We are a young instrument company, and microscopy and laser groups will judge us by the first sets on their benches. We need a family of closed-loop precision positioners, delivered as one demonstration set: seven single-axis stages in three travels, an XY unit, an XYZ unit, an XYZ unit that carries a microscope slide, a planar platform (X, Y and turn), a six-axis platform, a lift-and-tilt platform with an open middle, a push actuator, two mirror mounts (one also moving along the beam), three desktop controllers and a joystick.

Users leave a sample in place for hours. Every axis must hold its position with the power off, without warming the sample. The set works in clean, dry room air. Its electronics must run the six-axis platform and one three-axis unit together, from 48 V DC, with USB to a computer.

It must take 76 × 26 mm slides (ISO 8037) and 25.4 mm optics. The actuator must fit 9.5 mm clamp bores. Users bring their own adapter plates.

This is a premium product: precision comes before price. We have a general machine shop, and suppliers for sheet metal, castings, mouldings, springs, electronics and motion parts.

| Item | Target or limit |
|---|---|
| Volume | 40 sets a year |
| Single-stage travel | at least 18, 30 and 45 mm |
| Travel of each driven axis in stacks and platforms | at least 18 mm |
| Single stage, width × height | at most 50 × 16 mm |
| Payload of stages, stacks and platforms, centre up to 30 mm off the mounting face | 0.4 kg; single stages in any attitude; slide holder 50 g |
| Speed | at least 5 mm/s |
| Smallest step | 10 nm |
| Six-axis and lift-and-tilt platforms, tilt | at least ±5° |
| Lift-and-tilt platform, clear opening | at least 65 mm |
| Motion units, height at any position | at most 110 mm |
| Platforms, at any position | within a 300 mm circle |
| Mirror tilt, each axis | at least 10° in total |
| Push actuator | at least 8 mm, 8 N |
| Whole set | at most 10 kg |

# The design

**What the payload asks of an axis**

1. The hardest case for a single stage is the longest one standing on end. Its moving part weighs about 65 g, so the drive lifts (0.4 + 0.065) × 9.81 = 4.6 N. With the payload 30 mm off the table, the guides see 3.9 N × 36.5 mm = 0.14 N m.
2. On the six-axis platform, one leg may take the whole payload. With the 0.27 kg ring and 0.12 kg of its own moving parts, that is 0.79 kg, or 7.7 N. I therefore use two motors of one size: 5 N for ordinary axes, 10 N for lifting axes and actuators.

**Holding still without heat**

3. A fine screw of 0.25 mm lead would have to resolve 1/25,000 of a turn for a 10 nm step, and its motor and nut compete with 20 mm of travel for length. A voice coil needs current for as long as it holds a load up. I choose a bought walking piezo motor, whose legs grip a ceramic rod and lock it unpowered. In the stages the two kinds hold 6 N and 11 N.
4. The rod lies in slots in two tabs of the carriage and is bonded in the front one only. Over 10 K, aluminium and ceramic differ by about 6 µm on the short rod's 42.6 mm, which would bend the table if both ends were fixed.
5. A glass scale sits under the carriage, over a fixed read head with a 1.1 mm gap. No wire moves inside a stage.

**Fitting it all into 14 mm**

6. Crossed roller guides, 8.5 × 4 mm as a pair, stand either side of the 6 mm high motor. Plain slides would stick at nanometre steps. The cages run at half speed. In the short stage a 27 mm cage shifts 5 mm along each 40 mm rail, so its end reaches 18.5 mm from the rail's middle and stays inside the 20 mm half length.
7. One fixed rail lies against a shoulder. Cone point screws from below wedge the other against the rollers, so the sides stay clean and the preload is set on a closed stage.
8. The roof over the motor is 3.7 mm thick. The table's threads there are blind, 2.65 mm deep with a floor at 3.3 mm, so no user's screw reaches the scale.
9. Three lengths (45, 65 and 85 mm) give 20, 35 and 50 mm of travel from one cross-section, 45 mm wide.

**Building upward from one short stage**

10. Stacks and platforms use the 45 mm stage throughout, located on pairs of 2 mm dowels. The XYZ unit carries its third stage on an upright bracket.
11. In the six-axis legs that bracket fails: the gusset that stiffens it stands 37 mm high beside the ball joint, whose deck would have to sit 28 mm higher to clear it at the bottom of the stroke. The ring, now 91 mm up at full lift, would stand at 119 mm, over the limit. A drop bracket hangs the stage beside the stack instead. Its face is 28.5 mm from the stack's middle. The hung carriage's tab then passes 33.1 mm out, while the bottom stage reaches 22.5 + 10.2 = 32.7 mm, which leaves 0.4 mm.

**One drive for each freedom**

12. A six-strut platform needs twelve ball joints and a new strut. Three XYZ legs need three joints and reuse the stage. Three legs have nine coordinates and the ring six freedoms, so driving all nine would make the motors fight. I drive the tangential and upright stages and leave the radial ones as free slides. The planar platform does the same with two stages a leg.
13. The legs stand on a 53 mm radius. With one leg still, 10 mm at the others over 79.5 mm gives 7.2°; I limit the ring to ±6°.
14. The lift-and-tilt platform has three upright stages, each ending in a preloaded spherical bearing and a small radial slide that takes up the tilt's foreshortening. The legs may differ by 14 mm. Toward a leg that acts over 81.8 mm and gives 9.7°; across, between two legs 94.4 mm apart, it gives 8.4°.

**Mirrors and slides**

15. The actuator puts the 10 N motor behind a 9.5 mm shank with 9 mm of stroke. Two of them tilt a mirror plate about a ball, on 38 mm levers. Parallel plates leave 2 mm of stroke one way and 7 mm the other: 3.0° + 10.4° = 13.4°.
16. Extension springs hold the plate on the pistons: 0.33 N/mm × 8.5 mm = 2.8 N each as fitted. About a fixed pivot, a piston at full stroke pushes about 4.2 N before friction; in the three-actuator mount, with all pistons out, the pivot's pushes about 6.4 N. A third spring beside the pivot keeps the ball in its seat.
17. The slide sits at its corners on four adjustable jaws, over an open frame. Silicone pads in the front pair press it against the rear pair.

**Nine axes at once**

18. Each controller drives three axes: 3 × 0.12 A = 0.36 A on the motor rail, under a 0.63 A fuse. Two linked ones run the six-axis platform; the third runs a three-axis unit. The joystick's lid is left nearly solid, so the case stays put.

**Making**

- Stage parts, brackets, plates, jaws, actuator halves and cases: 6061-T6, milled, tumbled and anodised. Casting tools would not pay at 40 sets, and the rail seats need milling anyway. Inside corners are drawn to cutter radii.
- Platform bases: the same alloy, milled from plate. Rings: turned and milled.
- Shanks, studs and ring nut: stainless 303, turned. Pistons and pivot post: stainless 420, hardened and ground where they slide or are clamped.
- Bought: motors, guides, scales, rolling joints, spherical bearings, ball slides, sapphire pads, joystick unit and screws.
- Circuit boards are made to our layout. Each driven axis has one screened 3 mm cable with a moulded strain relief. In a stage its foot lies in a pocket of the base and takes the pull; in an actuator a flange inside the wall does so.

**Assembly and service**

1. Screw the guides to the base from below. Lay in cable sleeve, motor frame, motor, rod and sensor board.
2. Lower the carriage, screw it to the outer rails, set the preload, then bond the rod through the hole in the front tab.
3. Mount finished stages on their dowels. Run the carriage to each end to uncover two mounting screws at a time.
4. Build stacks upward; on the planar and six-axis platforms fit legs, joints, then ring. Finish the tripod's legs on their posts and screw them on from below.
5. Close each actuator, hook the mirror springs, then clamp the actuators in.
6. A faulty stage comes off whole, by four screws, once what it carries has been taken off.

**Check against the brief**

- Volume: not shown yet. Apart from the strain reliefs moulded on the cables, no piece needs a mould or die of its own, but 40 sets take 40 × 33 = 1,320 stages a year, and the shop's hours for them must be worked out.
- Single travels: met, 20, 35 and 50 mm. Driven axes in stacks and platforms: met, 20 mm.
- Stage section: met, 45 × 14 mm.
- Payload: to be tested. The motors are rated 5 N against 4.6 N and 10 N against 7.7 N, but guide friction is still to be measured, and the long stage on end has only 0.4 N to spare for it. If friction takes more, that stage must get the 10 N motor, which is the same size. The slide holder's 50 g, 85 mm out from its upright guides (0.04 N m), is to be tested too.
- Speed: rated 8 mm/s; to be tested under load.
- 10 nm step: to be tested.
- Holding unpowered: met on rating, 6 N against 4.6 N and 11 N against 7.7 N in the stages, 10 N against 6.4 N in the mirrors' actuators and against the 8 N asked of the push actuator; without current there is no heat.
- Tilt: met at mid-height, ±6° and at least ±8.4°; less near the ends of the lift.
- Opening: met, 72 mm at the tripod's base.
- Height: met, about 97 mm at the edge of the lift-and-tilt ring, fully lifted and tilted.
- 300 mm circle: met, about 235 mm with the six-axis legs at their ends.
- Mirror tilt: met, 13.4°, but only 3° of it one way.
- Actuator: stroke met, 9 mm; force met on the motor's rating, 10 N, with the piston's friction still to be measured.
- Slides, optics and clamp bores: met, jaws set for 76 × 26 mm with 0.1 mm of play at each long side, a 25.5 mm seat and a 9.5 mm h7 shank.
- 48 V and USB: met, a 48 V jack and a USB socket on each controller.
- Six-axis platform and a three-axis unit together: met, 6 + 3 axes on three controllers of three.
- Mass: open; the estimate, about 9.8 kg, is too near the limit to settle it. The pieces come to about 8.3 kg and the 2 m cables of 33 axes to about 1 kg; I allow 10 g for each cable's plug, 0.3 kg in all, and 0.2 kg for the parts soldered to the boards. Full discs, 215 × 8 mm under the six-axis platform and 160 × 10 mm under the planar one, would add 0.56 kg and take the set to about 10.4 kg. The bench holds both bases down, so they are 160 mm across, 8 mm thick and cut flat between the legs. Before release a complete set is still to be weighed, and must come to 10 kg or less; if it is heavier, the joystick's lid must be hollowed further. Mains adapters and the link and USB leads aren't counted; whether the limit covers them is still to be asked.
- Price: not costed.

Trade-offs I accept:

- Dowels slip into the stages with about 0.02 mm of play over 20 mm, so a stage can turn about 1 mrad on a bracket or plate, and 2 mrad on another stage, before its screws are tight.
- Stages have no seals; clean, dry room air asks for none.
- There is no stop button; pulling the supply locks the axes.
- Three controllers serve nine of the set's 33 driven axes at a time.

design.py (build123d, millimetres) builds the pieces and their assembly, and ends with product, the parts list, where each made piece names the folder of its shop programs. Its other words: bodies: what moves as one, the first standing still; joins: how the copies of a body hold; joints: a tree, each at 0 in the pose drawn; stops: copies that meet at the end of a range; loops: pins that close a linkage; couples: gears, screws, belts and cables; followers: pushed along until they touch; springs: their two ends; cables: drawn only; order: each copy with the way it comes from, and how far; show: about six seconds of the product at work; stands: false if it is held, hung or bolted down; mounted: what a wall, door or bench holds; bends: pressed aside as the other moves; yearly: how many are made in a year; spec: the ratings, loads, sizes and flows of such a product; drives: what moves each axis; tools: tool points with their payload; tolerances: datums, sizes and fits that matter, by piece. Part 1 of 3:

FILE: design.py
"""Piezo positioner family: stages, stacks, platforms, actuators, mirror mounts, controllers and joystick."""

import math
from collections import defaultdict

from build123d import *


# ---------------------------------------------------------------- screws and holes
M1_6, M2, M2_5, M3, M4 = 1.6, 2, 2.5, 3, 4
CLEAR = {M1_6: 1.8, M2: 2.2, M2_5: 2.7, M3: 3.4, M4: 4.5}
COUNTERBORE = {M1_6: 3.2, M2: 4.2, M2_5: 5, M3: 6, M4: 8}
CAP_HEAD = {M1_6: (3, 1.5), M2: (3.8, 1.5), M2_5: (4.5, 2), M3: (5.5, 2.5)}  # ISO 4762: head, key
SUNK_HEAD = {M1_6: (3, 0.9), M2: (4.48, 1.3), M3: (6.72, 2)}  # ISO 10642, M1.6 to ISO 7046: head, key
FINE_R, MILL_R, WIDE_R, DEEP_R = 1.3, 1.7, 3.5, 4.2  # inside corners that the cutters leave
EDGE_BREAK = 0.2  # on the long open edges of platform bases, rings and cases

# ---------------------------------------------------------------- linear stage (travel along y, cable at +y)
STAGE_W, STAGE_H, STAGE_R, STAGE_EDGE = 45, 14, 2, 0.3
SHORT, MEDIUM, LONG = 45, 65, 85
TRAVEL = {SHORT: 20, MEDIUM: 35, LONG: 50}
OVERTRAVEL = 0.2
MOUNT = 19.5  # half the square of the four M2 mounting screws
MOUNT_SEAT_Z = 2.8
DIAGONAL_HOLES = (5, 7.5, 10, 12.5)
DOWEL_Y, DOWEL_D = 10, 2
DOWEL_L, DOWEL_PRESS_D, DOWEL_SLIP_D, DOWEL_DRILL = 5, 1.98, 2.02, 1.8  # ISO 2338 m6 pins, pressed into brackets and plates and slipping into the stages
DOWEL_POSITION = 0.02  # the zone that holds each dowel hole, so that both pins of a pair go in
BLIND_DEEP, BLIND_FLOOR, M2_CORE = 2.65, 3.3, 1.6  # the table's holes are blind: thread or reamed length, and the flat floor
LONG_HOLES = (10, 30)
BASE_FLOOR_Z, BASE_FLANGE_Z = 3, 5.1
RAIL_W, RAIL_H, RAIL_Z, RAIL_PITCH = 3.9, 4, 5.5, 10
INNER_RAIL_X, OUTER_RAIL_X = 14.9, 19.5
SHOULDER_W, SHOULDER_H, LAND_W, RIB_END = 1, 1.2, 1.75, 3  # the left fixed rail's datum shoulder, and the land beside the right one
PRELOAD_L, PRELOAD_TIP, PRELOAD_R = 5, 0.4, 0.45  # cone point screws from below wedge the right fixed rail against the rollers; its edge bears on that radius
ROLLER_X = (INNER_RAIL_X + OUTER_RAIL_X) / 2
ROLLER_Z = RAIL_Z + RAIL_H / 2
ROLLER_D, ROLLER_PITCH, CAGE_T, CAGE_H = 1.5, 3, 0.4, 3.4
CAGE_ROLLERS = {SHORT: 9, MEDIUM: 13, LONG: 17}
END_SCREW_D, END_SCREW_H = 3, 1.3
RAIL_SCREW_SINK, BASE_SCREW_SINK = 1.7, 1.9
CHANNEL_X, LIP_X = INNER_RAIL_X - RAIL_W / 2, OUTER_RAIL_X + RAIL_W / 2
LIP_Z, RELIEF_Z, ROOF_Z = 9, 10, 10.3  # the carriage's underside, from its edge inward
ROOF_X, WINDOW_X = 14.3, 12.6
TAB_W, TAB_T, TAB_Z, TAB_R = 4.2, 2.5, 4.6, 0.5
ROD_X, ROD_Z, ROD_W, ROD_H = -5.3, 7.2, 2, 3
ROD_SEAT, ROD_SLOT, ROD_SLOT_R, ROD_GAP = 1.3, 1.9, 0.85, 0.1  # the rod lies so far in a slot in each tab; bonded in the front one only, it is free to expand
GLUE_HOLE_D = 1.7
FRAME_X, FRAME_FLOOR_Z, FRAME_SIDE_Z, FRAME_TOP_Z, FRAME_SHELF_X, SCALE_WAY_Z = 12.9, 4, 9.3, 10, 9.2, 8.6
WAY_W, SILL_Z = 4.8, 5.4
SILL_R = 0.85  # the corners at the end of a tab's way, small enough for the tab to reach the sill
MOTOR_L, MOTOR_H, MOTOR_BACK, MOTOR_FRONT, MOTOR_R = 17, 6, 6.5, 12.3, 1.5  # measured from its rod
MOTOR_ROD_Z = ROD_Z - FRAME_FLOOR_Z
MOTOR_SCREWS = [(9.3, 5.5), (9.3, -5.5)]
MOTOR_TAPS = [(-x, y) for x in (2.8, 5.4) for y in (-7.3, 7.3)]
MOTOR_SEAT_Z = 4.3
POCKET_PLAY = 0.1
SENSOR_L, SENSOR_W, SENSOR_T, SENSOR_R = 14, 10.5, 0.8, 1.4
SCALE_W, SCALE_T, SCALE_EXTRA = 2, 0.5, 3
HEAD_H, READ_GAP = 0.9, 1.1  # the read head, and its working gap in stages and actuators alike
SENSOR_DROP = SCALE_T + READ_GAP + HEAD_H + SENSOR_T  # from the scale's back to the board's back
SENSOR_AT = (-1.4, 8.7, ROOF_Z - SENSOR_DROP)  # the board's corner
SENSOR_EYE, SENSOR_HOLE = (11.8, 1.9), (11, 7.6)  # on the board
SENSOR_PLUG, SENSOR_CABLE_PADS, WIRE_ENDS = (4.6, 7), (4.3, 2.2), 1.7  # the motor's socket and the cable's holes on the board
WELL_X, WELL_Y = 7.8, (9.5, 18)  # room for the wires under the board, which comes up through it on its cable, edgewise
FRAME_WALL = 1.5  # round the windows that lighten the frame
CABLE_D, CABLE_Z = 3, BASE_FLOOR_Z
SLEEVE_D, SLEEVE_L, SLEEVE_GRIP = 4, 4.5, 3.7  # a sleeve is moulded on the cable's jacket, and squeezed to that size in a round seat
CLEAT_W, CLEAT_L, CLEAT_H = 8, 2.5, 1.9  # its foot lies in a pocket of the base and takes the pull

# ---------------------------------------------------------------- brackets (z = 0 on the table that carries them)
PLATE_T, TABLE_SCREW, TABLE_SEAT = 5, 12.5, 3  # an M2 x 5 on that seat goes 2 into a table
WALL_FIXINGS = [(-12.5, 12.5), (12.5, 12.5), (-7.5, -7.5), (7.5, -7.5)]  # across and up, on an upright table
GUSSET_W = 5
UPRIGHT_Z, UPRIGHT_GUSSET_Z = 27, 47  # centre of the upright stage; where the gusset starts
DROP_Y, DROP_Z, DROP_TOE = -28.5, 6, -15.5
LIFT_Y = DROP_Y - STAGE_H  # table of the stage that hangs on the drop bracket
YOKE_X, YOKE_ARM, YOKE_DECK_Y, YOKE_DECK_Z, YOKE_R = 28.5, 3.5, 13, 24, 2.5
YOKE_ARCH = [(-38.5, -4), (-29.5, 2.5), (-12, 14), (8, 19)]

# ---------------------------------------------------------------- slide holder (z = 0 on the floor)
HOLDER_X, HOLDER_Z, HOLDER_FOOT_Y, HOLDER_END_Y, HOLDER_R = 38.5, 18.5, -76, -171, 5
HOLDER_GUSSET = (-66, 53)
HOLDER_SCREW_X, HOLDER_SMALL_Y, HOLDER_LARGE_Y = 15, -57, -71
HOLDER_SPARE = [(-12.5, 19.5), (12.5, 19.5)]
TONGUE_T, TONGUE_Y = 3, -52
BAR_X, BAR_W, BAR_H, WINDOW_Y = 35, 4, 4, (-163, -79)
JAW_L, JAW_BLOCK, JAW_LOBE, JAW_LOBE_R, JAW_TOP, JAW_LOW, JAW_Y = 20, 7, 18, 9, 3.2, 7, (-151, -91)
SLIDE_L, SLIDE_W, SLIDE_PLAY, LEDGE_W, LEDGE_T, STEP_H = 76, 26, 0.1, 2.9, 1.5, 1.5  # for an ISO 8037 microscope slide, 76 x 26
GRIP_PAD_T, GRIP_SQUEEZE = 1.2, 0.2  # silicone pads in the front jaws press the slide against the rear ones with 6 N
THUMB_D, THUMB_H, THUMB_L = 8, 2, 4

# ---------------------------------------------------------------- platforms
LEGS, LEG_R, PLATFORM_BORE, PLATFORM_FLAT = (0, 120, 240), 53, 45, 66  # the flats' distance from the middle
PLANAR_D, PLANAR_T, PLANAR_BOLTS = 160, 8, (58.5, -60)
SIX_D, SIX_T, SIX_BOLTS = 160, 8, (30, 60)
LEG_PLATE_T = 6
RING_D, RING_UNDER_D, RING_BORE, RING_T, RING_RIM, RING_EDGE, RING_HOLES = 135, 120, 48, 9, 1.5, 0.6, (30, 40)
STUD_PCD, STUD_GRIP, STUD_SINK = 9, 3.5, 1  # each stud is centred in a recess of the ring
BEARING_BORE, BEARING_D, BEARING_BALL, BEARING_W, BEARING_INNER_W, BEARING_RELIEF_D = 4, 12, 8, 3, 5, 10.5  # the tripod's lined spherical bearings, preloaded
JOINT_D, JOINT_FLANGE, JOINT_PCD, JOINT_SINK, JOINT_WELL_D, JOINT_BALL_D, JOINT_NECK_D = 25, 3, 19.4, 2, 14.5, 11, 5.5  # spherical rolling joint
JOINT_PILOT_D, JOINT_PILOT_L, JOINT_FLATS, PILOT_PLAY = 16, 5, 4.5, 0.06  # its body centres it in the leg, and a spanner holds its shank
JOINT_Z, JOINT_TOP = 2, 12
STUD_NECK_D, STUD_HEAD_D, STUD_HEAD_T = 5.6, 13, 4
BOND, LEAD_IN = 0.03, 0.3  # bearings, studs and pins slip in with that play and are set with retaining compound
TRIPOD_D, TRIPOD_T, TRIPOD_BORE, TRIPOD_BOLTS = 140, 9, 72, (60, -60)
TRIPOD_RING_Z, TRIPOD_RING_T, TRIPOD_RING_BORE, TRIPOD_UNDER_D, TRIPOD_HOLES, TRIPOD_SLIDE_R = 62, 8, 80, 134, (57, 30), 54.5
POST_R, POST_T, POST_GAP, FOOT_Y, FOOT_L, FOOT_H, FOOT_SCREW = 60.5, 4, 1.5, 27, 7.5, 6, (60.5, 25)
TRIPOD_Z = TRIPOD_T + POST_GAP + SHORT / 2
TRIPOD_DROP = 9.5  # the carriages stand so far under the middle of their travel
NOTCH_W = 14
TRACK_SINK, TRIPOD_GRIP = 5.2, 1.1  # the slides lie in pockets, to clear the stages at full tilt; the ring under their screws
LIFTER_T, LIFTER_LOW, LIFTER_TOP, SHELF_Z, SHELF_T, SHELF_W = 4, 10.5, 53, 60.8, 4.3, 16  # each shelf reaches over its stage to the joint
SHELF_ROOM, SHELF_ROOM_DEEP = (41.5, 65, 19), 2  # in the ring: from and to along the radius, and across
TRACK_L, TRACK_W, TRACK_H, RUNNER_L, RUNNER_W, RUNNER_H, TRACK_HOLE_D = 14.5, 12, 4.2, 10.5, 6, 2, 4.7

# ---------------------------------------------------------------- push actuator (x rearward from its front face, y up from the piston, z toward the cover)
ACT_L, ACT_H, ACT_HALF, ACT_TOP, ACT_R, ACT_EDGE = 45, 28, 7, 10.8, 2, 0.5
ACT_NOTCH = (11.7, -10.5)
ACT_SCREWS = [(3, 7.8), (42, 7.8), (42, -14.2), (3, -7.8)]
ACT_WALL, ACT_BOSS, ACT_TRENCH_DEEP, ACT_TAP_DEEP = 1.7, 3.6, 4.8, 4.6
ACT_BOARD_Z, ACT_BOARD_PLAY = ROD_H / 2 + SENSOR_DROP, 0.05  # the board's seat in the cover
ACT_TRAVEL, ACT_REACH = 9, 22
ACT_MOTOR_X, ACT_ROD_END = 24, 44.2
ACT_EYE_X = ACT_ROD_END - ACT_TRAVEL - SCALE_EXTRA / 2  # the whole read head stays over the scale at both ends of the stroke
ACT_CABLE_Y, GROMMET_OUT = -9.2, 2.5
COLLAR_W, COLLAR_H, COLLAR_T = 4.4, 6.2, 1  # the grommet is moulded on the cable's jacket, and this flange takes the pull
WIRE_POCKET, FILM_T = (0.6, 8.5, 0.6, 8.8), 0.1  # behind the board, along its x and y, lined with insulating film
MICRO_SCREW, MICRO_HEAD, MICRO_SINK, MICRO_L = 1.2, 1.9, 1, 5
SHANK_D, SHANK_L, SHANK_THREAD, SHANK_PITCH, SHANK_THREAD_L, SHANK_SCREWS = 9.5, 8.75, 9, 1, 7.25, (3.5, 10.5)
SHANK_TAIL, SHANK_RELIEF, SHANK_CHAMBER_D = 12.3, (7.6, 1.5), 5.3
PISTON_D, PISTON_PLAY, TIP_R, TIP_ANGLE = 4.5, 0.04, 1.6, 27
PISTON_HEAD_D, PISTON_HEAD_L, PISTON_SOCKET = 5.1, 4, (3.7, 2.8)
PISTON_REAR = ACT_MOTOR_X - MOTOR_L / 2 - OVERTRAVEL
NUT_D, NUT_T, NUT_X, NUT_SLOT = 14, 3, -13, (1.6, 1)

# ---------------------------------------------------------------- mirror mount for 25.4 mm optics (x right, y up, z toward the beam)
PIVOT, LEVER, LOBE_R, ARM_W = 7, 38, 7, 15
PUSH_POINTS = [(PIVOT, PIVOT + LEVER), (PIVOT + LEVER, PIVOT)]
OPTIC, OPTIC_D, APERTURE_D, OPTIC_DEEP = PIVOT + LEVER / 2, 25.5, 23, 5
FRONT_T, MIRROR_GAP, BACK_T = 8, 4.5, 17  # the plates stay apart at every corner of the range
FRONT_OUTLINE = [(0, 1.5), (50, 1.5), (50, 13), (45, 17.5), (28.5, 17.5), (28.5, 46), (14, 46), (10, 51), (0, 51)]
MIRROR_OUT = 2  # how far the pistons stand out while the plates are parallel
TIP_Z = ACT_REACH + MIRROR_OUT - FRONT_T - MIRROR_GAP - BACK_T
PIVOT_NOSE, PIVOT_L = 7, ACT_REACH + MIRROR_OUT
PAD_T, PAD_PLAY, PAD_MOUTH, SEAT_ANGLE, VEE_W = 1.5, 0.1, 0.7, 45, 5
FLAT_PAD_D, VEE_PAD_D = 8, 7
FLAT_PAD_SHIFT = (0.8, 0.5)  # to the middle of the patch that its piston's tip wanders over as the plate tilts
PAD_POINTS = [(PIVOT + FLAT_PAD_SHIFT[0], PIVOT + LEVER + FLAT_PAD_SHIFT[1]), PUSH_POINTS[1]]
SPRING_AT, SPRING_D, SPRING_WIRE, SPRING_WELL_D, SPRING_WELL_DEEP, SPRING_BORE_D = 35.5, 4.5, 0.5, 8, 7, 7.5
SEAT_SPRING_AT = 16.5  # a third spring beside the pivot keeps the ball in its seat while the plate is tilted
SPRING_POINTS = [(SPRING_AT, PIVOT), (PIVOT, SPRING_AT), (SEAT_SPRING_AT, PIVOT)]
SPRING_COILS, SPRING_FREE_L = 26, 18  # inside its half hooks
ANCHOR_D, ANCHOR_L, ANCHOR_START, ANCHOR_Z = 2, 12, 1.5, (-3, -27.5)
SPARE_ANCHOR_Z = -21
CLAMP_Z, POST_SCREW_X, POST_SCREW_Z, LOCK_X, SET_SCREW_L = -25, 27, -21, 24, 3

# ---------------------------------------------------------------- controller and joystick (z = 0 under the base)
BOX_W, BOX_R, BOX_EDGE, BOX_SCREW, BOX_WALL, BOX_BOSS = 130, 4, 1, 59, 2.5, 10.5
FOOT_D, FOOT_T, FOOT_AT = 10, 1.5, 47
CONTROL_BASE_T, CONTROL_LID_T, CONTROL_SKIN = 6.5, 12.5, 1.5
CONTROL_ROOF_T, CONTROL_RELIEF = 4, (-33, 12)  # the lid's roof, and the inner corner of the relief in it over the jack and the motor rail's capacitor
BOARD_T, BOARD_R = 1.6, 2
CONTROL_BOARD, CONTROL_BOARD_Z, CONTROL_POSTS, BOARD_POST_D = (104, 124), 4.4, [(-47, -43), (47, -43), (-47, 43), (47, 43), (-8, 43)], 6
CONTROL_PORTS = {"supply": (-45, 11, 11), "usb": (-31, 12, 5.5), **{name: (-14.5 + 17.5 * k, 15, 6.5) for k, name in enumerate(("link", "axis 1", "axis 2", "axis 3"))}}  # x, width, height in the lid
PORT_FLOOR_Z, STICK_PORT_H = 2.9, 9.5
LIGHT_X, LIGHT_W, LIGHT_H, LIGHT_L = -43, 2.5, 3.5, 4
STICK_BASE_T, STICK_LID_T = 8, 21
STICK_ROOM_X, STICK_ROOM_Y, STICK_ROOM_H, STICK_TAP_DEEP = (-53, -10), 19, 14, 5  # the lid is solid but for this pocket, which makes the case heavy
STICK_Y, STICK_FLANGE, STICK_FLANGE_T, STICK_SCREW = 33, 42, 4, 17.5
STICK_CAN_D, STICK_CAN_L, STICK_SHAFT_D, STICK_BALL_D, STICK_TILT, STICK_TWIST = 36, 18, 8, 16, 18, 30
BOOT, BOOT_R = [(18, 4), (26, 7.5), (12.5, 13), (21.5, 17.5), (9.5, 22), (17.5, 26), (6.5, 29.5)], 1.5  # its folds
GRIP = [(6.5, 29.5), (8.5, 32), (9, 35), (14, 36), (15.5, 38.5), (17, 48), (16.5, 63), (15.5, 64), (15.2, 69), (13.5, 71)]
STICK_BOARD, STICK_BOARD_AT, STICK_BOARD_Z, STICK_PLUG, STICK_POSTS = (28, 40), (-36, 42), 10, (0, -11), [(-10, 10), (10, 10), (0, -16)]
STICK_BEND_R, STICK_LOOP_R, STICK_LOOP_Y = 6, 12, 45  # the stick's lead lies in a loop, so that it is plugged in with the lid raised

# ---------------------------------------------------------------- where each unit stands: x, y, turn
LAYOUT = {
    "short": (0, 0, -2), "short bare": (-64, -4, 1), "medium": (-232, -20, 1), "medium bare": (-309, -20, 1),
    "long": (-523, -45, 2), "long bare": (-597, -51, 2), "single": (-187, 154, 0), "xy": (-245, 149, 0), "xyz": (-305, 139, 1),
    "holder": (-559, 212, 2), "planar": (-269, 390, 20), "six": (-572, 392, 29), "tripod": (38, 398, 48),
    "actuator": (-84, 122, 0), "mirror": (-36, 115, 3), "piston mirror": (55, 118, 2),
    "controller": (-256, 688, 0), "controllers": (-29, 705, 0), "joystick": (-523, 671, 0),
}

# ================================================================ helpers
def corners(x, y=None):
    return [(sx * x, sy * (x if y is None else y)) for sx in (-1, 1) for sy in (-1, 1)]


def polar(r, angle):
    return r * math.cos(math.radians(angle)), r * math.sin(math.radians(angle))


def span(x0, x1, y0, y1, r=0, mode=Mode.ADD):
    """A rectangle between its edges, in the open sketch."""
    with Locations(((x0 + x1) / 2, (y0 + y1) / 2)):
        RectangleRounded(abs(x1 - x0), abs(y1 - y0), r, mode=mode) if r else Rectangle(abs(x1 - x0), abs(y1 - y0), mode=mode)


def near(shapes, points):
    """The vertices that lie at those points."""
    return [v for v in shapes if any(math.dist((v.X, v.Y), p) < 0.01 for p in points)]


def top(z):
    return Plane.XY.offset(z)


def under(z=0):
    """A face that looks down, with the piece's x and, turned over, its y."""
    return Plane((0, 0, z), x_dir=(1, 0, 0), z_dir=(0, 0, -1))


def holes(face, points, d, depth=None, bore=None, sink=None):
    """Holes into a face; bore is a counterbore's (diameter, depth), sink a countersink's diameter."""
    with Locations(face), Locations(*points):
        down = (Align.CENTER, Align.CENTER, Align.MAX)
        Cylinder(d / 2, depth or 30, align=down, mode=Mode.SUBTRACT)
        if bore:
            Cylinder(bore[0] / 2, bore[1], align=down, mode=Mode.SUBTRACT)
        if sink:
            Cone(d / 2, sink / 2, (sink - d) / 2, align=down, mode=Mode.SUBTRACT)


def dowel_holes(face, points, d=DOWEL_PRESS_D):
    """Blind, drilled to a flat floor and reamed."""
    holes(face, points, DOWEL_DRILL, BLIND_FLOOR, bore=(d, BLIND_DEEP))


def break_edges(part):
    """Round the top and the underside of a plate, in the open part."""
    faces = part.faces().sort_by(Axis.Z)
    chamfer(faces[0].edges() + faces[-1].edges(), EDGE_BREAK)


def turned(points):
    """A solid of revolution about z from (radius, z) points."""
    with BuildPart() as part:
        with BuildSketch(Plane.XZ):
            Polygon(*points, align=None)
        revolve(axis=Axis.Z)
    return part.part


# ================================================================ standard screws
def make_cap_screw(d, length):
    head, key = CAP_HEAD[d]
    with BuildPart() as screw:
        add(turned([(0, -length), (0.38 * d, -length), (d / 2, 0.12 * d - length), (d / 2, 0), (head / 2, 0), (head / 2, 0.9 * d), (head / 2 - 0.08 * d, d), (0, d)]))
        with BuildSketch(top(d)):
            RegularPolygon(key / 2, 6, major_radius=False)
        extrude(amount=-0.55 * d, mode=Mode.SUBTRACT)
    return screw.part


def make_sunk_screw(d, length):
    head, key = SUNK_HEAD[d]
    with BuildPart() as screw:
        add(turned([(0, -length), (0.4 * d, -length), (d / 2, 0.1 * d - length), (d / 2, (d - head) / 2), (head / 2, 0), (0, 0)]))
        with BuildSketch():
            if d == M1_6:
                Rectangle(1.6, 0.4)
                Rectangle(0.4, 1.6)
            else:
                RegularPolygon(key / 2, 6, major_radius=False)
        extrude(amount=-0.4 * d, mode=Mode.SUBTRACT)
    return screw.part


def make_set_screw(d, length):
    with BuildPart() as screw:
        add(turned([(0, -length), (0.38 * d, -length), (d / 2, 0.12 * d - length), (d / 2, 0), (0, 0)]))
        with BuildSketch():
            RegularPolygon(0.23 * d, 6, major_radius=False)
        extrude(amount=-0.4 * length, mode=Mode.SUBTRACT)
    return screw.part


def make_preload_screw():
    r, tip = M1_6 / 2, PRELOAD_TIP / 2
    with BuildPart() as screw:
        add(turned([(0, -PRELOAD_L), (tip, -PRELOAD_L), (r, r - tip - PRELOAD_L), (r, 0), (0, 0)]))
        with BuildSketch():
            RegularPolygon(0.35, 6, major_radius=False)
        extrude(amount=-1.5, mode=Mode.SUBTRACT)
    return screw.part


def make_pin(d, length):
    r = d / 2
    return turned([(0, 0), (r - 0.2, 0), (r, 0.2), (r, length - 0.2), (r - 0.2, length), (0, length)])


# ================================================================ linear stage
def rail_holes(length):
    count = (length - 5) // RAIL_PITCH
    return [(k - (count - 1) / 2) * RAIL_PITCH for k in range(count)]


def rail_length(length):
    return len(rail_holes(length)) * RAIL_PITCH


def rod_length(length):
    return length - 2 * (TAB_T - ROD_SEAT)


def stop_y(length):
    return length / 2 - TAB_T - TRAVEL[length] / 2 - OVERTRAVEL


def table_holes(length):
    """The blind ones; those at the corners run through, over the steel rails."""
    diagonals = [p for d in DIAGONAL_HOLES for p in corners(d)]
    return [(0, 0), *diagonals, *(corners(*LONG_HOLES) if length == LONG else [])]


def preload_screws(length):
    return [(CHANNEL_X - PRELOAD_R, y + RAIL_PITCH / 2) for y in rail_holes(length)[::2]]


def on_sensor(point):
    return SENSOR_AT[0] + point[0], SENSOR_AT[1] + point[1]


MOTOR_SCREWS_IN_STAGE = [(ROD_X + x, y) for x, y in MOTOR_SCREWS]
DOWELS = [(0, -DOWEL_Y), (0, DOWEL_Y)]  # in a table
CROSS_DOWELS = [(-DOWEL_Y, 0), (DOWEL_Y, 0)]  # in a base, which so stands square across a table
CHANNEL = (SHOULDER_W - CHANNEL_X, CHANNEL_X - LAND_W)


def make_stage_base(length):
    end, rib = length / 2, length / 2 - RIB_END
    with BuildPart() as base:
        with BuildSketch():
            RectangleRounded(STAGE_W, length, STAGE_R)
        extrude(amount=RAIL_Z)
        with BuildSketch(top(BASE_FLOOR_Z)):  # channel for the motor frame
            span(*CHANNEL, -end, end)
            for s in (-1, 1):
                span(-CHANNEL_X, CHANNEL_X, s * rib, s * length, FINE_R)
        extrude(amount=RAIL_Z, mode=Mode.SUBTRACT)
        with BuildSketch(top(RAIL_Z)):  # datum shoulder
            span(-CHANNEL_X, CHANNEL[0], -rib, rib)
        extrude(amount=SHOULDER_H)
        with BuildSketch(top(BASE_FLANGE_Z)):  # relief under the moving rails
            Rectangle(STAGE_W, length)
            Rectangle(2 * INNER_RAIL_X + RAIL_W, length, mode=Mode.SUBTRACT)
        extrude(amount=1, mode=Mode.SUBTRACT)
        with BuildSketch(top(CABLE_Z)):  # lower half of the cable way, and the pocket for the sleeve's foot
            span(-SLEEVE_D / 2, SLEEVE_D / 2, WELL_Y[0], end - SLEEVE_L + CLEAT_L, FINE_R)
            with Locations((0, end - SLEEVE_L + CLEAT_L / 2)):
                SlotOverall(CLEAT_W + POCKET_PLAY, CLEAT_L + POCKET_PLAY)
        extrude(amount=-CLEAT_H, mode=Mode.SUBTRACT)
        holes(Plane.XZ.offset(SLEEVE_L - end), [(0, CABLE_Z)], SLEEVE_GRIP, SLEEVE_L)
        holes(top(BASE_FLANGE_Z), corners(MOUNT), CLEAR[M2], bore=(COUNTERBORE[M2], BASE_FLANGE_Z - MOUNT_SEAT_Z))
        holes(under(), [(s * INNER_RAIL_X, y) for s in (-1, 1) for y in rail_holes(length)], CLEAR[M1_6], bore=(COUNTERBORE[M1_6], BASE_SCREW_SINK))
        holes(top(BASE_FLOOR_Z), MOTOR_SCREWS_IN_STAGE, M1_6)
        holes(top(RAIL_Z), preload_screws(length), M1_6)
        holes(top(BASE_FLOOR_Z), CROSS_DOWELS, DOWEL_SLIP_D)
    return base.part


def make_carriage(length):
    end, tab0, tab1 = length / 2, ROD_X - TAB_W / 2, ROD_X + TAB_W / 2
    with BuildPart() as carriage:
        with BuildSketch(top(LIP_Z)):
            RectangleRounded(STAGE_W, length, STAGE_R)
        extrude(amount=STAGE_H - LIP_Z)
        chamfer(carriage.faces().sort_by(Axis.Z)[-1].edges(), STAGE_EDGE)
        with BuildSketch(Plane.XZ):  # rail seats between two datum lips, each with a lead-in
            half = [(LIP_X + LEAD_IN, LIP_Z), (LIP_X, LIP_Z + LEAD_IN), (LIP_X, RAIL_Z + RAIL_H)]
            Polygon(*half, *((-x, z) for x, z in reversed(half)), align=None)
        extrude(amount=end, both=True, mode=Mode.SUBTRACT)
        with BuildSketch(top(RELIEF_Z)):  # relief over the fixed rails
            Rectangle(2 * ROLLER_X, length)
        extrude(amount=-2, mode=Mode.SUBTRACT)
        with BuildSketch(top(ROOF_Z)) as roof:  # room for motor and scale, open at both ends
            RectangleRounded(2 * ROOF_X, length - 2 * TAB_T, FINE_R)
            span(tab1, WINDOW_X, -end, end)
            fillet(near(roof.vertices(), [(tab1, s * (end - TAB_T)) for s in (-1, 1)]), FINE_R)
        extrude(amount=-2, mode=Mode.SUBTRACT)
        with BuildSketch(top(RELIEF_Z)) as tabs:  # the two tabs that hold the drive rod
            for s in (-1, 1):
                span(tab0, tab1, s * (end - TAB_T), s * end)
            fillet([v for v in tabs.vertices() if abs(v.Y) < end - 1], TAB_R)
        extrude(amount=TAB_Z - RELIEF_Z)
        with BuildSketch(top(ROD_Z + ROD_H / 2 + ROD_GAP)):  # the rod's slots, open downward
            with Locations((ROD_X, 0)):
                RectangleRounded(ROD_W + 2 * ROD_GAP, length - 2 * (TAB_T - ROD_SLOT), ROD_SLOT_R)
        extrude(amount=-STAGE_H, mode=Mode.SUBTRACT)
        holes(top(STAGE_H), table_holes(length), M2_CORE, BLIND_FLOOR, bore=(M2, BLIND_DEEP))
        holes(top(STAGE_H), corners(MOUNT), M2, STAGE_H - LIP_Z)
        dowel_holes(top(STAGE_H), DOWELS, DOWEL_SLIP_D)
        holes(top(STAGE_H), [(s * OUTER_RAIL_X, y) for s in (-1, 1) for y in rail_holes(length)], CLEAR[M1_6], bore=(COUNTERBORE[M1_6], RAIL_SCREW_SINK))
        holes(Plane.XZ.offset(end), [(ROD_X, ROD_Z)], GLUE_HOLE_D, length)
    return carriage.part


def make_motor_frame(length):
    end, way0, way1 = length / 2, ROD_X - WAY_W / 2, ROD_X + WAY_W / 2
    (x0, y0, z0), left, right = SENSOR_AT, CHANNEL[0] + POCKET_PLAY, CHANNEL[1] - POCKET_PLAY
    pocket_x, seat_end = ROD_X + MOTOR_FRONT + POCKET_PLAY, y0 + SENSOR_W + POCKET_PLAY
    with BuildPart() as frame:
        for x_from, x_to, high in ((-FRAME_X, way1, FRAME_SIDE_Z), (way1, FRAME_SHELF_X, FRAME_TOP_Z), (FRAME_SHELF_X, FRAME_X, SCALE_WAY_Z)):
            with BuildSketch(top(BASE_FLOOR_Z)):
                span(x_from, x_to, -end, end)
            extrude(amount=high - BASE_FLOOR_Z)
        with BuildSketch():  # waisted for the base's shoulder and land
            span(-STAGE_W, left, FRAME_WALL - end, end - FRAME_WALL, FINE_R)
            span(right, STAGE_W, FRAME_WALL - end, end - FRAME_WALL, FINE_R)
        extrude(amount=STAGE_H, mode=Mode.SUBTRACT)
        with BuildSketch(top(SILL_Z)):  # way for the rod
            span(way0, way1, -end, end)
        extrude(amount=STAGE_H, mode=Mode.SUBTRACT)
        with BuildSketch(top(FRAME_FLOOR_Z)):  # ways for the tabs, which end at the stops, and the motor's pocket
            for s in (-1, 1):
                span(way0, way1, s * stop_y(length), s * length, SILL_R)
            span(-STAGE_W, pocket_x, -MOTOR_L / 2 - POCKET_PLAY, MOTOR_L / 2 + POCKET_PLAY, FINE_R)
        extrude(amount=STAGE_H, mode=Mode.SUBTRACT)
        with BuildSketch(top(z0)):  # the sensor board's seat, open toward the motor
            span(x0 - POCKET_PLAY, STAGE_W, y0 - POCKET_PLAY, seat_end, FINE_R)
            span(x0 - POCKET_PLAY, pocket_x, 0, y0 + FINE_R)
        extrude(amount=STAGE_H, mode=Mode.SUBTRACT)
        with BuildSketch():  # well for the wires, and windows that lighten the frame
            span(x0 - POCKET_PLAY, WELL_X, *WELL_Y, FINE_R)
            span(way1 + FRAME_WALL, right - FRAME_WALL, FRAME_WALL - end, -MOTOR_L / 2 - FRAME_WALL, MILL_R)
            if length > SHORT:
                span(SLEEVE_D / 2 + FRAME_WALL, right - FRAME_WALL, seat_end + FRAME_WALL, end - SLEEVE_L, MILL_R)
        extrude(amount=STAGE_H, mode=Mode.SUBTRACT)
        with BuildSketch(top(CABLE_Z)):  # upper half of the cable way
            span(-SLEEVE_D / 2, SLEEVE_D / 2, WELL_Y[1] - 5, end - SLEEVE_L + CLEAT_L, FINE_R)
        extrude(amount=CLEAT_H, mode=Mode.SUBTRACT)
        holes(Plane.XZ.offset(SLEEVE_L - end), [(0, CABLE_Z)], SLEEVE_GRIP, SLEEVE_L)
        holes(top(FRAME_FLOOR_Z), MOTOR_SCREWS_IN_STAGE, CLEAR[M1_6])
        holes(top(z0), [on_sensor(SENSOR_HOLE)], M1_6)
    return frame.part


def make_rail(length):
    """A crossed roller rail with its two end screws; the V groove looks along +x, the roller line lies at z = 0."""
    long, vee = rail_length(length), ROLLER_D / math.sqrt(2)
    line = ROLLER_X - INNER_RAIL_X
    with BuildPart() as rail:
        with BuildSketch(Plane.XZ):
            Rectangle(RAIL_W, RAIL_H)
            Polygon((line - vee, 0), (line, -vee), (line, vee), align=None, mode=Mode.SUBTRACT)
        extrude(amount=long / 2, both=True)
        for s in (-1, 1):
            with BuildSketch(Plane.XZ.offset(s * long / 2)):
                Circle(END_SCREW_D / 2)
            extrude(amount=s * END_SCREW_H)
            with BuildSketch(Plane.XZ.offset(s * (long / 2 + END_SCREW_H))):
                Rectangle(1.6, 0.4)
                Rectangle(0.4, 1.6)
            extrude(amount=-s * 0.6, mode=Mode.SUBTRACT)
        holes(top(RAIL_H / 2), [(0, y) for y in rail_holes(length)], M1_6)
    return rail.part


def make_cage(length):
    """Rollers crossed at 45 degrees in a strip; the anti-creep pinion in the middle is a plain disc."""
    count = CAGE_ROLLERS[length]
    with BuildPart() as cage:
        Box(CAGE_T, count * ROLLER_PITCH, CAGE_H)
        for k in range(count):
            with Locations((0, (k - count // 2) * ROLLER_PITCH, 0)):
                if k == count // 2:
                    Cylinder(ROLLER_D / 2 + 0.1, 0.3)
                else:
                    Cylinder(ROLLER_D / 2, ROLLER_D - 0.1, rotation=(0, 45 if k % 2 else -45, 0))
    return cage.part


def make_motor():
    """Walking piezo motor, its rod along y through the origin: four legs press the rod on two rollers."""
    z0, z1 = -MOTOR_ROD_Z, MOTOR_H - MOTOR_ROD_Z
    with BuildPart() as motor:
        with BuildSketch(top(z0)):
            span(-MOTOR_BACK, MOTOR_FRONT, -MOTOR_L / 2, MOTOR_L / 2, MOTOR_R)
        extrude(amount=MOTOR_H)
        Box(ROD_W + 1.2, MOTOR_L, ROD_H + 1.4, mode=Mode.SUBTRACT)
        with BuildSketch():
            for y in (-4.5, -1.5, 1.5, 4.5):
                span(ROD_W / 2, ROD_W, y - 1.2, y + 1.2)
            with Locations((-ROD_W / 2 - 1.5, -4), (-ROD_W / 2 - 1.5, 4)):
                Circle(1.5)
        extrude(amount=ROD_H / 2, both=True)
        holes(top(z1), MOTOR_SCREWS, CLEAR[M1_6], bore=(COUNTERBORE[M1_6], MOTOR_H - MOTOR_SEAT_Z))
        holes(top(z0 + 3), MOTOR_TAPS, 1.2, 3)
    return motor.part


def make_rod(long):
    with BuildPart() as rod:
        Box(ROD_W, long, ROD_H)
    return rod.part


def make_scale(travel):
    with BuildPart() as scale:
        Box(SCALE_W, travel + SCALE_EXTRA, SCALE_T, align=(Align.CENTER, Align.CENTER, Align.MAX))
    return scale.part


def make_sleeve():
    """Along y, from the base's end face inward."""
    with BuildPart() as sleeve:
        with BuildSketch(Plane.XZ):
            Circle(SLEEVE_D / 2)
        extrude(amount=SLEEVE_L)
        with BuildSketch():
            with Locations((0, CLEAT_L / 2 - SLEEVE_L)):
                SlotOverall(CLEAT_W, CLEAT_L)
        extrude(amount=-CLEAT_H)
        holes(Plane.XZ.offset(SLEEVE_L), [(0, 0)], CABLE_D, SLEEVE_L)
    return sleeve.part


def make_sensor_board():
    with BuildPart() as board:
        with BuildSketch():
            span(0, SENSOR_L, 0, SENSOR_W, SENSOR_R)
            with Locations(SENSOR_HOLE):
                Circle(CLEAR[M1_6] / 2, mode=Mode.SUBTRACT)
        extrude(amount=SENSOR_T)
    return board.part


# ================================================================ brackets
def table_screws(z, points=None):
    holes(top(z + WIDE_R), points or corners(TABLE_SCREW), CLEAR[M2], bore=(COUNTERBORE[M2], z + WIDE_R - TABLE_SEAT))


def make_upright_bracket():
    half, high = STAGE_W / 2, UPRIGHT_Z + STAGE_W / 2
    back = PLATE_T - half
    with BuildPart() as bracket:
        with BuildSketch(Plane.YZ) as angle:
            Polygon((-half, 0), (half, 0), (half, PLATE_T), (back, PLATE_T), (back, high), (-half, high), align=None)
            fillet(near(angle.vertices(), [(back, PLATE_T)]), WIDE_R)
        extrude(amount=half, both=True)
        with BuildSketch(Plane.YZ) as gusset:
            Polygon((-half, PLATE_T), (half, PLATE_T), (back, UPRIGHT_GUSSET_Z), (back, high), (-half, high), align=None)
            fillet(near(gusset.vertices(), [(back, UPRIGHT_GUSSET_Z)]), WIDE_R)
        extrude(amount=GUSSET_W / 2, both=True)
        table_screws(PLATE_T)
        holes(Plane.XZ.offset(half), [(x, UPRIGHT_Z + z) for x, z in corners(MOUNT)], M2, PLATE_T + WIDE_R)
        dowel_holes(under(), CROSS_DOWELS)
        dowel_holes(Plane.XZ.offset(half), [(x, UPRIGHT_Z) for x, _ in CROSS_DOWELS])
    return bracket.part


def make_drop_bracket():
    half, back = STAGE_W / 2, DROP_Y + PLATE_T
    low, high = DROP_Z - half, DROP_Z + half
    with BuildPart() as bracket:
        with BuildSketch(Plane.YZ) as side:
            Polygon((DROP_Y, low), (back, low), (back, 0), (half, 0), (half, PLATE_T), (DROP_TOE, PLATE_T), (back, high), (DROP_Y, high), align=None)
            fillet(near(side.vertices(), [(DROP_TOE, PLATE_T)]), WIDE_R)
        extrude(amount=half, both=True)
        table_screws(PLATE_T)
        holes(Plane.XZ.offset(-DROP_Y), [(x, DROP_Z + z) for x, z in corners(MOUNT)], M2, 2 * PLATE_T)
        dowel_holes(under(), CROSS_DOWELS)
        dowel_holes(Plane.XZ.offset(-DROP_Y), [(x, DROP_Z) for x, _ in CROSS_DOWELS])
    return bracket.part


def joint_screws():
    return [polar(JOINT_PCD / 2, a + 90) for a in LEGS]


def joint_seat(z, thick):
    bore = JOINT_PILOT_D + PILOT_PLAY
    holes(top(z), joint_screws(), M2, thick)
    holes(top(z), [(0, 0)], bore, thick, sink=bore + 2 * LEAD_IN)


def make_lift_yoke():
    low, high, back = DROP_Z - STAGE_W / 2, DROP_Z + STAGE_W / 2, LIFT_Y - PLATE_T
    deck = YOKE_DECK_Z - PLATE_T
    with BuildPart() as yoke:
        with BuildSketch(Plane.YZ) as side:
            Polygon((back, low), (YOKE_ARCH[0][0], low), *YOKE_ARCH, (YOKE_DECK_Y, deck), (YOKE_DECK_Y, YOKE_DECK_Z), (LIFT_Y, YOKE_DECK_Z), (LIFT_Y, high), (back, high), align=None)
            fillet(near(side.vertices(), YOKE_ARCH), 2 * WIDE_R)
        extrude(amount=YOKE_X, both=True)
        with BuildSketch(top(low)):  # between the arms
            span(YOKE_ARM - YOKE_X, YOKE_X - YOKE_ARM, LIFT_Y, 2 * YOKE_DECK_Y, YOKE_R)
        extrude(amount=deck - low, mode=Mode.SUBTRACT)
        with BuildSketch(top(deck)):  # window for the upright stage
            span(YOKE_ARM - YOKE_X, YOKE_X - YOKE_ARM, LIFT_Y, -YOKE_DECK_Y, YOKE_R)
        extrude(amount=high - deck, mode=Mode.SUBTRACT)
        face = Plane.XZ.offset(-back)
        holes(face, [(x, DROP_Z + z) for x, z in corners(MOUNT)], CLEAR[M2], PLATE_T, bore=(COUNTERBORE[M2], PLATE_T - TABLE_SEAT))
        holes(face, [(0, DROP_Z + z) for _, z in DOWELS], DOWEL_PRESS_D, PLATE_T)
        joint_seat(YOKE_DECK_Z, PLATE_T)
    return yoke.part


# ================================================================ slide holder
HOLDER_STAGE_Z = 2 * STAGE_H + DROP_Z
HOLDER_UNDER = HOLDER_Z - PLATE_T
SIDE_STEP_X = SLIDE_W / 2 + SLIDE_PLAY - BAR_X
END_STEP_Y = (JAW_Y[1] - JAW_Y[0] - SLIDE_L - GRIP_PAD_T + GRIP_SQUEEZE) / 2


def holder_screws(y):
    return [(-HOLDER_SCREW_X, y), (HOLDER_SCREW_X, y)]


def make_holder_bracket():
    front, high = LIFT_Y - PLATE_T, HOLDER_STAGE_Z + STAGE_W / 2
    with BuildPart() as bracket:
        with BuildSketch(top(HOLDER_UNDER)) as foot:
            span(-HOLDER_X, HOLDER_X, HOLDER_FOOT_Y, front)
            fillet(near(foot.vertices(), [(-HOLDER_X, front), (HOLDER_X, front)]), HOLDER_R)
        extrude(amount=PLATE_T)
        for wide, slope in ((STAGE_W, [(front, HOLDER_Z)]), (GUSSET_W, [(front, HOLDER_GUSSET[1]), (HOLDER_GUSSET[0], HOLDER_Z)])):  # the upright, then its gusset
            with BuildSketch(Plane.YZ) as side:
                Polygon((HOLDER_FOOT_Y, HOLDER_UNDER), (LIFT_Y, HOLDER_UNDER), (LIFT_Y, high), (front, high), *slope, (HOLDER_FOOT_Y, HOLDER_Z), align=None)
                fillet(near(side.vertices(), slope), DEEP_R)
            extrude(amount=wide / 2, both=True)
        face = Plane.XZ.offset(-front)
        holes(face, [(x, HOLDER_STAGE_Z + z) for x, z in WALL_FIXINGS], CLEAR[M2], PLATE_T, bore=(COUNTERBORE[M2], PLATE_T - TABLE_SEAT))
        holes(face, [(x, HOLDER_STAGE_Z + z) for x, z in HOLDER_SPARE], CLEAR[M2], PLATE_T)
        dowel_holes(Plane((0, LIFT_Y, HOLDER_STAGE_Z), x_dir=(1, 0, 0), z_dir=(0, 1, 0)), DOWELS)
        holes(top(HOLDER_Z), holder_screws(HOLDER_SMALL_Y), CLEAR[M2], sink=SUNK_HEAD[M2][0])
        holes(top(HOLDER_Z), holder_screws(HOLDER_LARGE_Y), CLEAR[M3], sink=SUNK_HEAD[M3][0])
    return bracket.part


def make_holder_frame():
    inner, outer = BAR_X - BAR_W / 2, BAR_X + BAR_W / 2
    with BuildPart() as frame:
        with BuildSketch(top(HOLDER_Z)) as bars:
            span(-outer, outer, HOLDER_END_Y, HOLDER_FOOT_Y)
            fillet(near(bars.vertices(), [(-outer, HOLDER_END_Y), (outer, HOLDER_END_Y)]), HOLDER_R)
            span(-inner, inner, *WINDOW_Y, MILL_R, mode=Mode.SUBTRACT)
        extrude(amount=-BAR_H)
        with BuildSketch(top(HOLDER_Z - BAR_H)):  # step down to the tongue
            span(-outer, outer, WINDOW_Y[1], HOLDER_FOOT_Y)
        extrude(amount=BAR_H - PLATE_T)
        with BuildSketch(top(HOLDER_UNDER)):
            span(-outer, outer, WINDOW_Y[1], TONGUE_Y)
        extrude(amount=-TONGUE_T)
        holes(top(HOLDER_UNDER), holder_screws(HOLDER_SMALL_Y), M2)
        holes(top(HOLDER_UNDER), holder_screws(HOLDER_LARGE_Y), M3)
    return frame.part


def make_jaw(hand):
    """Clips on a side bar, whose top lies at z = 0; the lobe points to -x, and its round corner to hand * y."""
    out, half, edge = HOLDER_X - BAR_X, JAW_L / 2, SIDE_STEP_X
    with BuildPart() as jaw:
        with BuildSketch() as lobe:
            span(-JAW_LOBE, out, -half, half)
            fillet(near(lobe.vertices(), [(-JAW_LOBE, half)]), JAW_LOBE_R)
        extrude(amount=-JAW_LOW)
        with BuildSketch():
            span(-JAW_BLOCK, out, -half, half)
        extrude(amount=JAW_TOP)
        with BuildSketch(top(-JAW_LOW)) as ledge:  # the slide lies on this ledge
            span(edge - LEDGE_W, -JAW_LOBE, -half, half - JAW_LOBE_R)
            fillet(near(ledge.vertices(), [(edge - LEDGE_W, half - JAW_LOBE_R)]), LEDGE_W - 0.5)
        extrude(amount=LEDGE_T)
        with BuildSketch(top(LEDGE_T - JAW_LOW)):  # and its corner against a side step and an end step
            span(edge, -JAW_LOBE, -half, half - JAW_LOBE_R)
            span(edge - LEDGE_W, edge, -half, END_STEP_Y)
            span(edge - FINE_R, edge + 2 * FINE_R, END_STEP_Y, END_STEP_Y + 2 * FINE_R + POCKET_PLAY, FINE_R, mode=Mode.SUBTRACT)
        extrude(amount=STEP_H)
        with BuildSketch(top(-BAR_H)):  # mouth for the bar
            span(-BAR_W / 2, out, -half, half)
        extrude(amount=BAR_H + 0.2, mode=Mode.SUBTRACT)
        holes(top(JAW_TOP), [(0, 0)], M3, JAW_TOP)
        if hand < 0:
            mirror(about=Plane.XZ, mode=Mode.REPLACE)
    return jaw.part


def make_grip_pad():
    with BuildPart() as pad:
        Box(LEDGE_W, GRIP_PAD_T, STEP_H, align=(Align.CENTER, Align.CENTER, Align.MIN))
    return pad.part


def make_thumb_screw():
    return turned([(0, -THUMB_L), (1.2, -THUMB_L), (M3 / 2, 0.3 - THUMB_L), (M3 / 2, 0), (THUMB_D / 2, 0), (THUMB_D / 2, THUMB_H - 0.4), (THUMB_D / 2 - 0.4, THUMB_H), (0, THUMB_H)])


# ================================================================ platforms
def around(points):
    """The points of the first leg, at all three legs."""
    return [tuple(Vector(x, y).rotate(Axis.Z, a))[:2] for a in LEGS for x, y in points]


def stud_screws(r=0):
    return [(r + x, y) for x, y in (polar(STUD_PCD / 2, a + 180) for a in LEGS)]


LEG_DOWELS = [(LEG_R, y) for _, y in DOWELS]

def make_platform_base(d, thick, bolts):
    with BuildPart() as base:
        with BuildSketch():
            Circle(d / 2)
            Circle(PLATFORM_BORE / 2, mode=Mode.SUBTRACT)
            with PolarLocations(0, len(LEGS)):
                span(-d, -PLATFORM_FLAT, -d, d, mode=Mode.SUBTRACT)  # flats between the legs save weight
        extrude(amount=thick)
        break_edges(base)
        holes(top(thick), around([(LEG_R + x, y) for x, y in corners(MOUNT)]), M2)
        holes(top(thick), around(LEG_DOWELS), DOWEL_PRESS_D)
        holes(top(thick), around([polar(*bolts)]), CLEAR[M3], bore=(COUNTERBORE[M3], M3 + 0.5))
    return base.part


def make_leg_plate():
    with BuildPart() as plate:
        with BuildSketch():
            RectangleRounded(STAGE_W, STAGE_W, STAGE_R)
        extrude(amount=LEG_PLATE_T)
        table_screws(LEG_PLATE_T, corners(TABLE_SCREW))
        holes(top(LEG_PLATE_T), CROSS_DOWELS, DOWEL_PRESS_D)
        joint_seat(LEG_PLATE_T, LEG_PLATE_T)
    return plate.part


def make_top_ring():
    with BuildPart() as ring:
        add(turned([(RING_BORE / 2, EDGE_BREAK), (RING_BORE / 2 + EDGE_BREAK, 0), (RING_UNDER_D / 2, 0), (RING_D / 2, RING_T - RING_RIM), (RING_D / 2, RING_T), (RING_BORE / 2, RING_T)]))
        chamfer(ring.faces().sort_by(Axis.Z)[-1].edges(), RING_EDGE)
        holes(top(RING_T), [polar(r, 45 * k) for r in RING_HOLES for k in range(8)], M2_5)
        holes(top(RING_T), around(stud_screws(LEG_R)), CLEAR[M1_6], bore=(COUNTERBORE[M1_6], RING_T - STUD_GRIP))
        holes(under(), around([(LEG_R, 0)]), STUD_HEAD_D + POCKET_PLAY, STUD_SINK)
    return ring.part


STUD_Z = JOINT_TOP + STUD_SINK - STUD_HEAD_T


def make_joint_body():
    """The fixed part of a spherical rolling joint, whose flange lies on z = 0."""
    pilot, well = JOINT_PILOT_D / 2, JOINT_WELL_D / 2
    with BuildPart() as body:
        add(turned([(0, -JOINT_PILOT_L), (pilot - LEAD_IN, -JOINT_PILOT_L), (pilot, LEAD_IN - JOINT_PILOT_L), (pilot, 0), (JOINT_D / 2, 0), (JOINT_D / 2, JOINT_FLANGE - LEAD_IN),
                    (JOINT_D / 2 - LEAD_IN, JOINT_FLANGE), (well, JOINT_FLANGE), (well, JOINT_Z), (well - 1, JOINT_Z), (well - 1, JOINT_FLANGE + 1), (0, JOINT_FLANGE + 1)]))
        with Locations((0, 0, JOINT_Z)):
            Sphere(JOINT_BALL_D / 2, mode=Mode.SUBTRACT)
        holes(top(JOINT_FLANGE), joint_screws(), CLEAR[M2], bore=(COUNTERBORE[M2], JOINT_SINK))
    return body.part


def make_joint_ball():
    """Its moving part, about the ball's centre."""
    neck, end = STUD_Z - JOINT_Z, JOINT_TOP + STUD_SINK - JOINT_Z - 0.5
    with BuildPart() as ball:
        add(turned([(0, 0), (JOINT_NECK_D / 2, 0), (JOINT_NECK_D / 2, neck), (M4 / 2, neck), (M4 / 2, end - LEAD_IN), (M4 / 2 - LEAD_IN, end), (0, end)]))
        with BuildSketch():
            for s in (-1, 1):
                span(s * JOINT_FLATS / 2, s * JOINT_NECK_D, -JOINT_NECK_D, JOINT_NECK_D)
        extrude(amount=neck, mode=Mode.SUBTRACT)
        Sphere(JOINT_BALL_D / 2)
    return ball.part


def stud_pin():
    """The end of a stud that is bonded into the bearing, about the bearing's centre."""
    r, half = (BEARING_BORE - BOND) / 2, BEARING_INNER_W / 2
    return [(0, -half), (r - LEAD_IN, -half), (r, LEAD_IN - half), (r, half), (STUD_NECK_D / 2, half)]


def make_joint_stud():
    """Screws on a joint's shank, and takes the ring's three screws."""
    r = STUD_HEAD_D / 2
    with BuildPart() as stud:
        add(turned([(M4 / 2, 0), (r, 0), (r, STUD_HEAD_T - LEAD_IN), (r - LEAD_IN, STUD_HEAD_T), (M4 / 2, STUD_HEAD_T)]))
        holes(top(STUD_HEAD_T), stud_screws(), M1_6, STUD_HEAD_T)
    return stud.part


def make_bearing(inner):
    """Lined spherical bearing of the size GE4, preloaded: it has no play."""
    with BuildPart() as ring:
        if inner:
            Sphere(BEARING_BALL / 2)
            Box(BEARING_D, BEARING_D, BEARING_INNER_W, mode=Mode.INTERSECT)
            Cylinder(BEARING_BORE / 2, BEARING_D, mode=Mode.SUBTRACT)
        else:
            add(turned([(0, -BEARING_W / 2), (BEARING_D / 2 - LEAD_IN, -BEARING_W / 2), (BEARING_D / 2, LEAD_IN - BEARING_W / 2), (BEARING_D / 2, BEARING_W / 2), (0, BEARING_W / 2)]))
            Sphere(BEARING_BALL / 2, mode=Mode.SUBTRACT)
    return ring.part


TRIPOD_TABLE_R = POST_R - STAGE_H
TRIPOD_JOINT_Z = SHELF_Z - BEARING_W / 2
RUNNER_Z = TRIPOD_RING_Z + TRACK_SINK - TRACK_H
FOOT_SCREWS = [(FOOT_SCREW[0], s * FOOT_SCREW[1]) for s in (-1, 1)]


def make_tripod_base():
    with BuildPart() as base:
        with BuildSketch():
            Circle(TRIPOD_D / 2)
            Circle(TRIPOD_BORE / 2, mode=Mode.SUBTRACT)
            with PolarLocations(0, len(LEGS)):
                span(TRIPOD_TABLE_R, TRIPOD_D, -NOTCH_W / 2, NOTCH_W / 2, mode=Mode.SUBTRACT)  # cable notches
                span(TRIPOD_TABLE_R - 1, POST_R - TAB_Z + 0.6, -STAGE_W / 2 - 1, STAGE_W / 2 + 1, MILL_R, mode=Mode.SUBTRACT)  # the carriages dip into these windows
        extrude(amount=TRIPOD_T)
        break_edges(base)
        holes(top(TRIPOD_T), around([polar(*TRIPOD_BOLTS)]), CLEAR[M4], bore=(COUNTERBORE[M4], M4 + 0.5))
        holes(under(), around(FOOT_SCREWS), CLEAR[M2], bore=(COUNTERBORE[M2], TRIPOD_T - TABLE_SEAT))
    return base.part


def make_tripod_post():
    half, back = STAGE_W / 2, POST_R + POST_T
    with BuildPart() as post:
        with BuildSketch(Plane.YZ.offset(POST_R)) as plate:
            span(-half, half, TRIPOD_T, TRIPOD_Z + half)
            span(-FOOT_Y, FOOT_Y, TRIPOD_T, TRIPOD_T + FOOT_H)
            fillet(near(plate.vertices(), [(s * half, TRIPOD_T + FOOT_H) for s in (-1, 1)]), MILL_R)
        extrude(amount=POST_T)
        with BuildSketch(top(TRIPOD_T)):  # feet
            for s in (-1, 1):
                span(back - FOOT_L, POST_R, s * (half + 0.3), s * FOOT_Y)
        extrude(amount=FOOT_H)
        holes(Plane.YZ.offset(back), [(y, TRIPOD_Z + z) for y, z in corners(MOUNT)], M2, POST_T)
        dowel_holes(Plane((POST_R, 0, TRIPOD_Z), x_dir=(0, 1, 0), z_dir=(-1, 0, 0)), CROSS_DOWELS)
        holes(under(TRIPOD_T), FOOT_SCREWS, M2, FOOT_H + MILL_R)
    return post.part


def make_tripod_lifter():
    half, back, neck = STAGE_W / 2, TRIPOD_TABLE_R - LIFTER_T, SHELF_W / 2
    face = Plane((back, 0, TRIPOD_Z - TRIPOD_DROP), x_dir=(0, -1, 0), z_dir=(-1, 0, 0))
    with BuildPart() as lifter:
        with BuildSketch(Plane.YZ.offset(back)) as plate:
            span(-half, half, LIFTER_LOW, LIFTER_TOP)
            span(-neck, neck, LIFTER_TOP, SHELF_Z)
            fillet(near(plate.vertices(), [(s * neck, LIFTER_TOP) for s in (-1, 1)]), WIDE_R)
        extrude(amount=LIFTER_T)
        with BuildSketch(top(SHELF_Z)):
            span(back, TRIPOD_SLIDE_R + neck, -neck, neck)
        extrude(amount=-SHELF_T)
        holes(top(SHELF_Z), [(TRIPOD_SLIDE_R, 0)], BEARING_D + BOND, BEARING_W, sink=BEARING_D + BOND + 2 * LEAD_IN)
        holes(top(SHELF_Z), [(TRIPOD_SLIDE_R, 0)], BEARING_RELIEF_D, SHELF_T)
        holes(face, WALL_FIXINGS, CLEAR[M2], LIFTER_T, bore=(COUNTERBORE[M2], LIFTER_T - TABLE_SEAT))
        holes(face, DOWELS, DOWEL_PRESS_D, LIFTER_T)
    return lifter.part


def make_tripod_stud():
    high = RUNNER_Z - TRIPOD_JOINT_Z
    with BuildPart() as stud:
        add(turned([*stud_pin(), (STUD_NECK_D / 2, high), (0, high)]))
        holes(top(high), [(0, 0)], M2)
    return stud.part


def make_track():
    """The fixed part of a miniature ball slide."""
    with BuildPart() as track:
        with BuildSketch():
            Rectangle(TRACK_L, TRACK_W)
        extrude(amount=TRACK_H)
        with BuildSketch(Plane.YZ):
            span(-RUNNER_W / 2 - 0.05, RUNNER_W / 2 + 0.05, 0, RUNNER_H + 0.1)
            span(-RUNNER_W / 2 - 0.55, RUNNER_W / 2 + 0.55, 0.55, RUNNER_H - 0.55)
        extrude(amount=TRACK_L, both=True, mode=Mode.SUBTRACT)
        holes(top(TRACK_H), stud_screws(), M1_6, TRACK_H - RUNNER_H)
        holes(top(TRACK_H), [(0, 0)], TRACK_HOLE_D)  # the runner's screw goes in through this
    return track.part


def make_runner():
    with BuildPart() as runner:
        with BuildSketch(Plane.YZ):
            span(-RUNNER_W / 2, RUNNER_W / 2, 0, RUNNER_H)
            span(-RUNNER_W / 2 - 0.5, RUNNER_W / 2 + 0.5, 0.6, RUNNER_H - 0.6)
        extrude(amount=RUNNER_L / 2, both=True)
        holes(top(RUNNER_H), [(0, 0)], CLEAR[M2], sink=SUNK_HEAD[M2][0])
    return runner.part
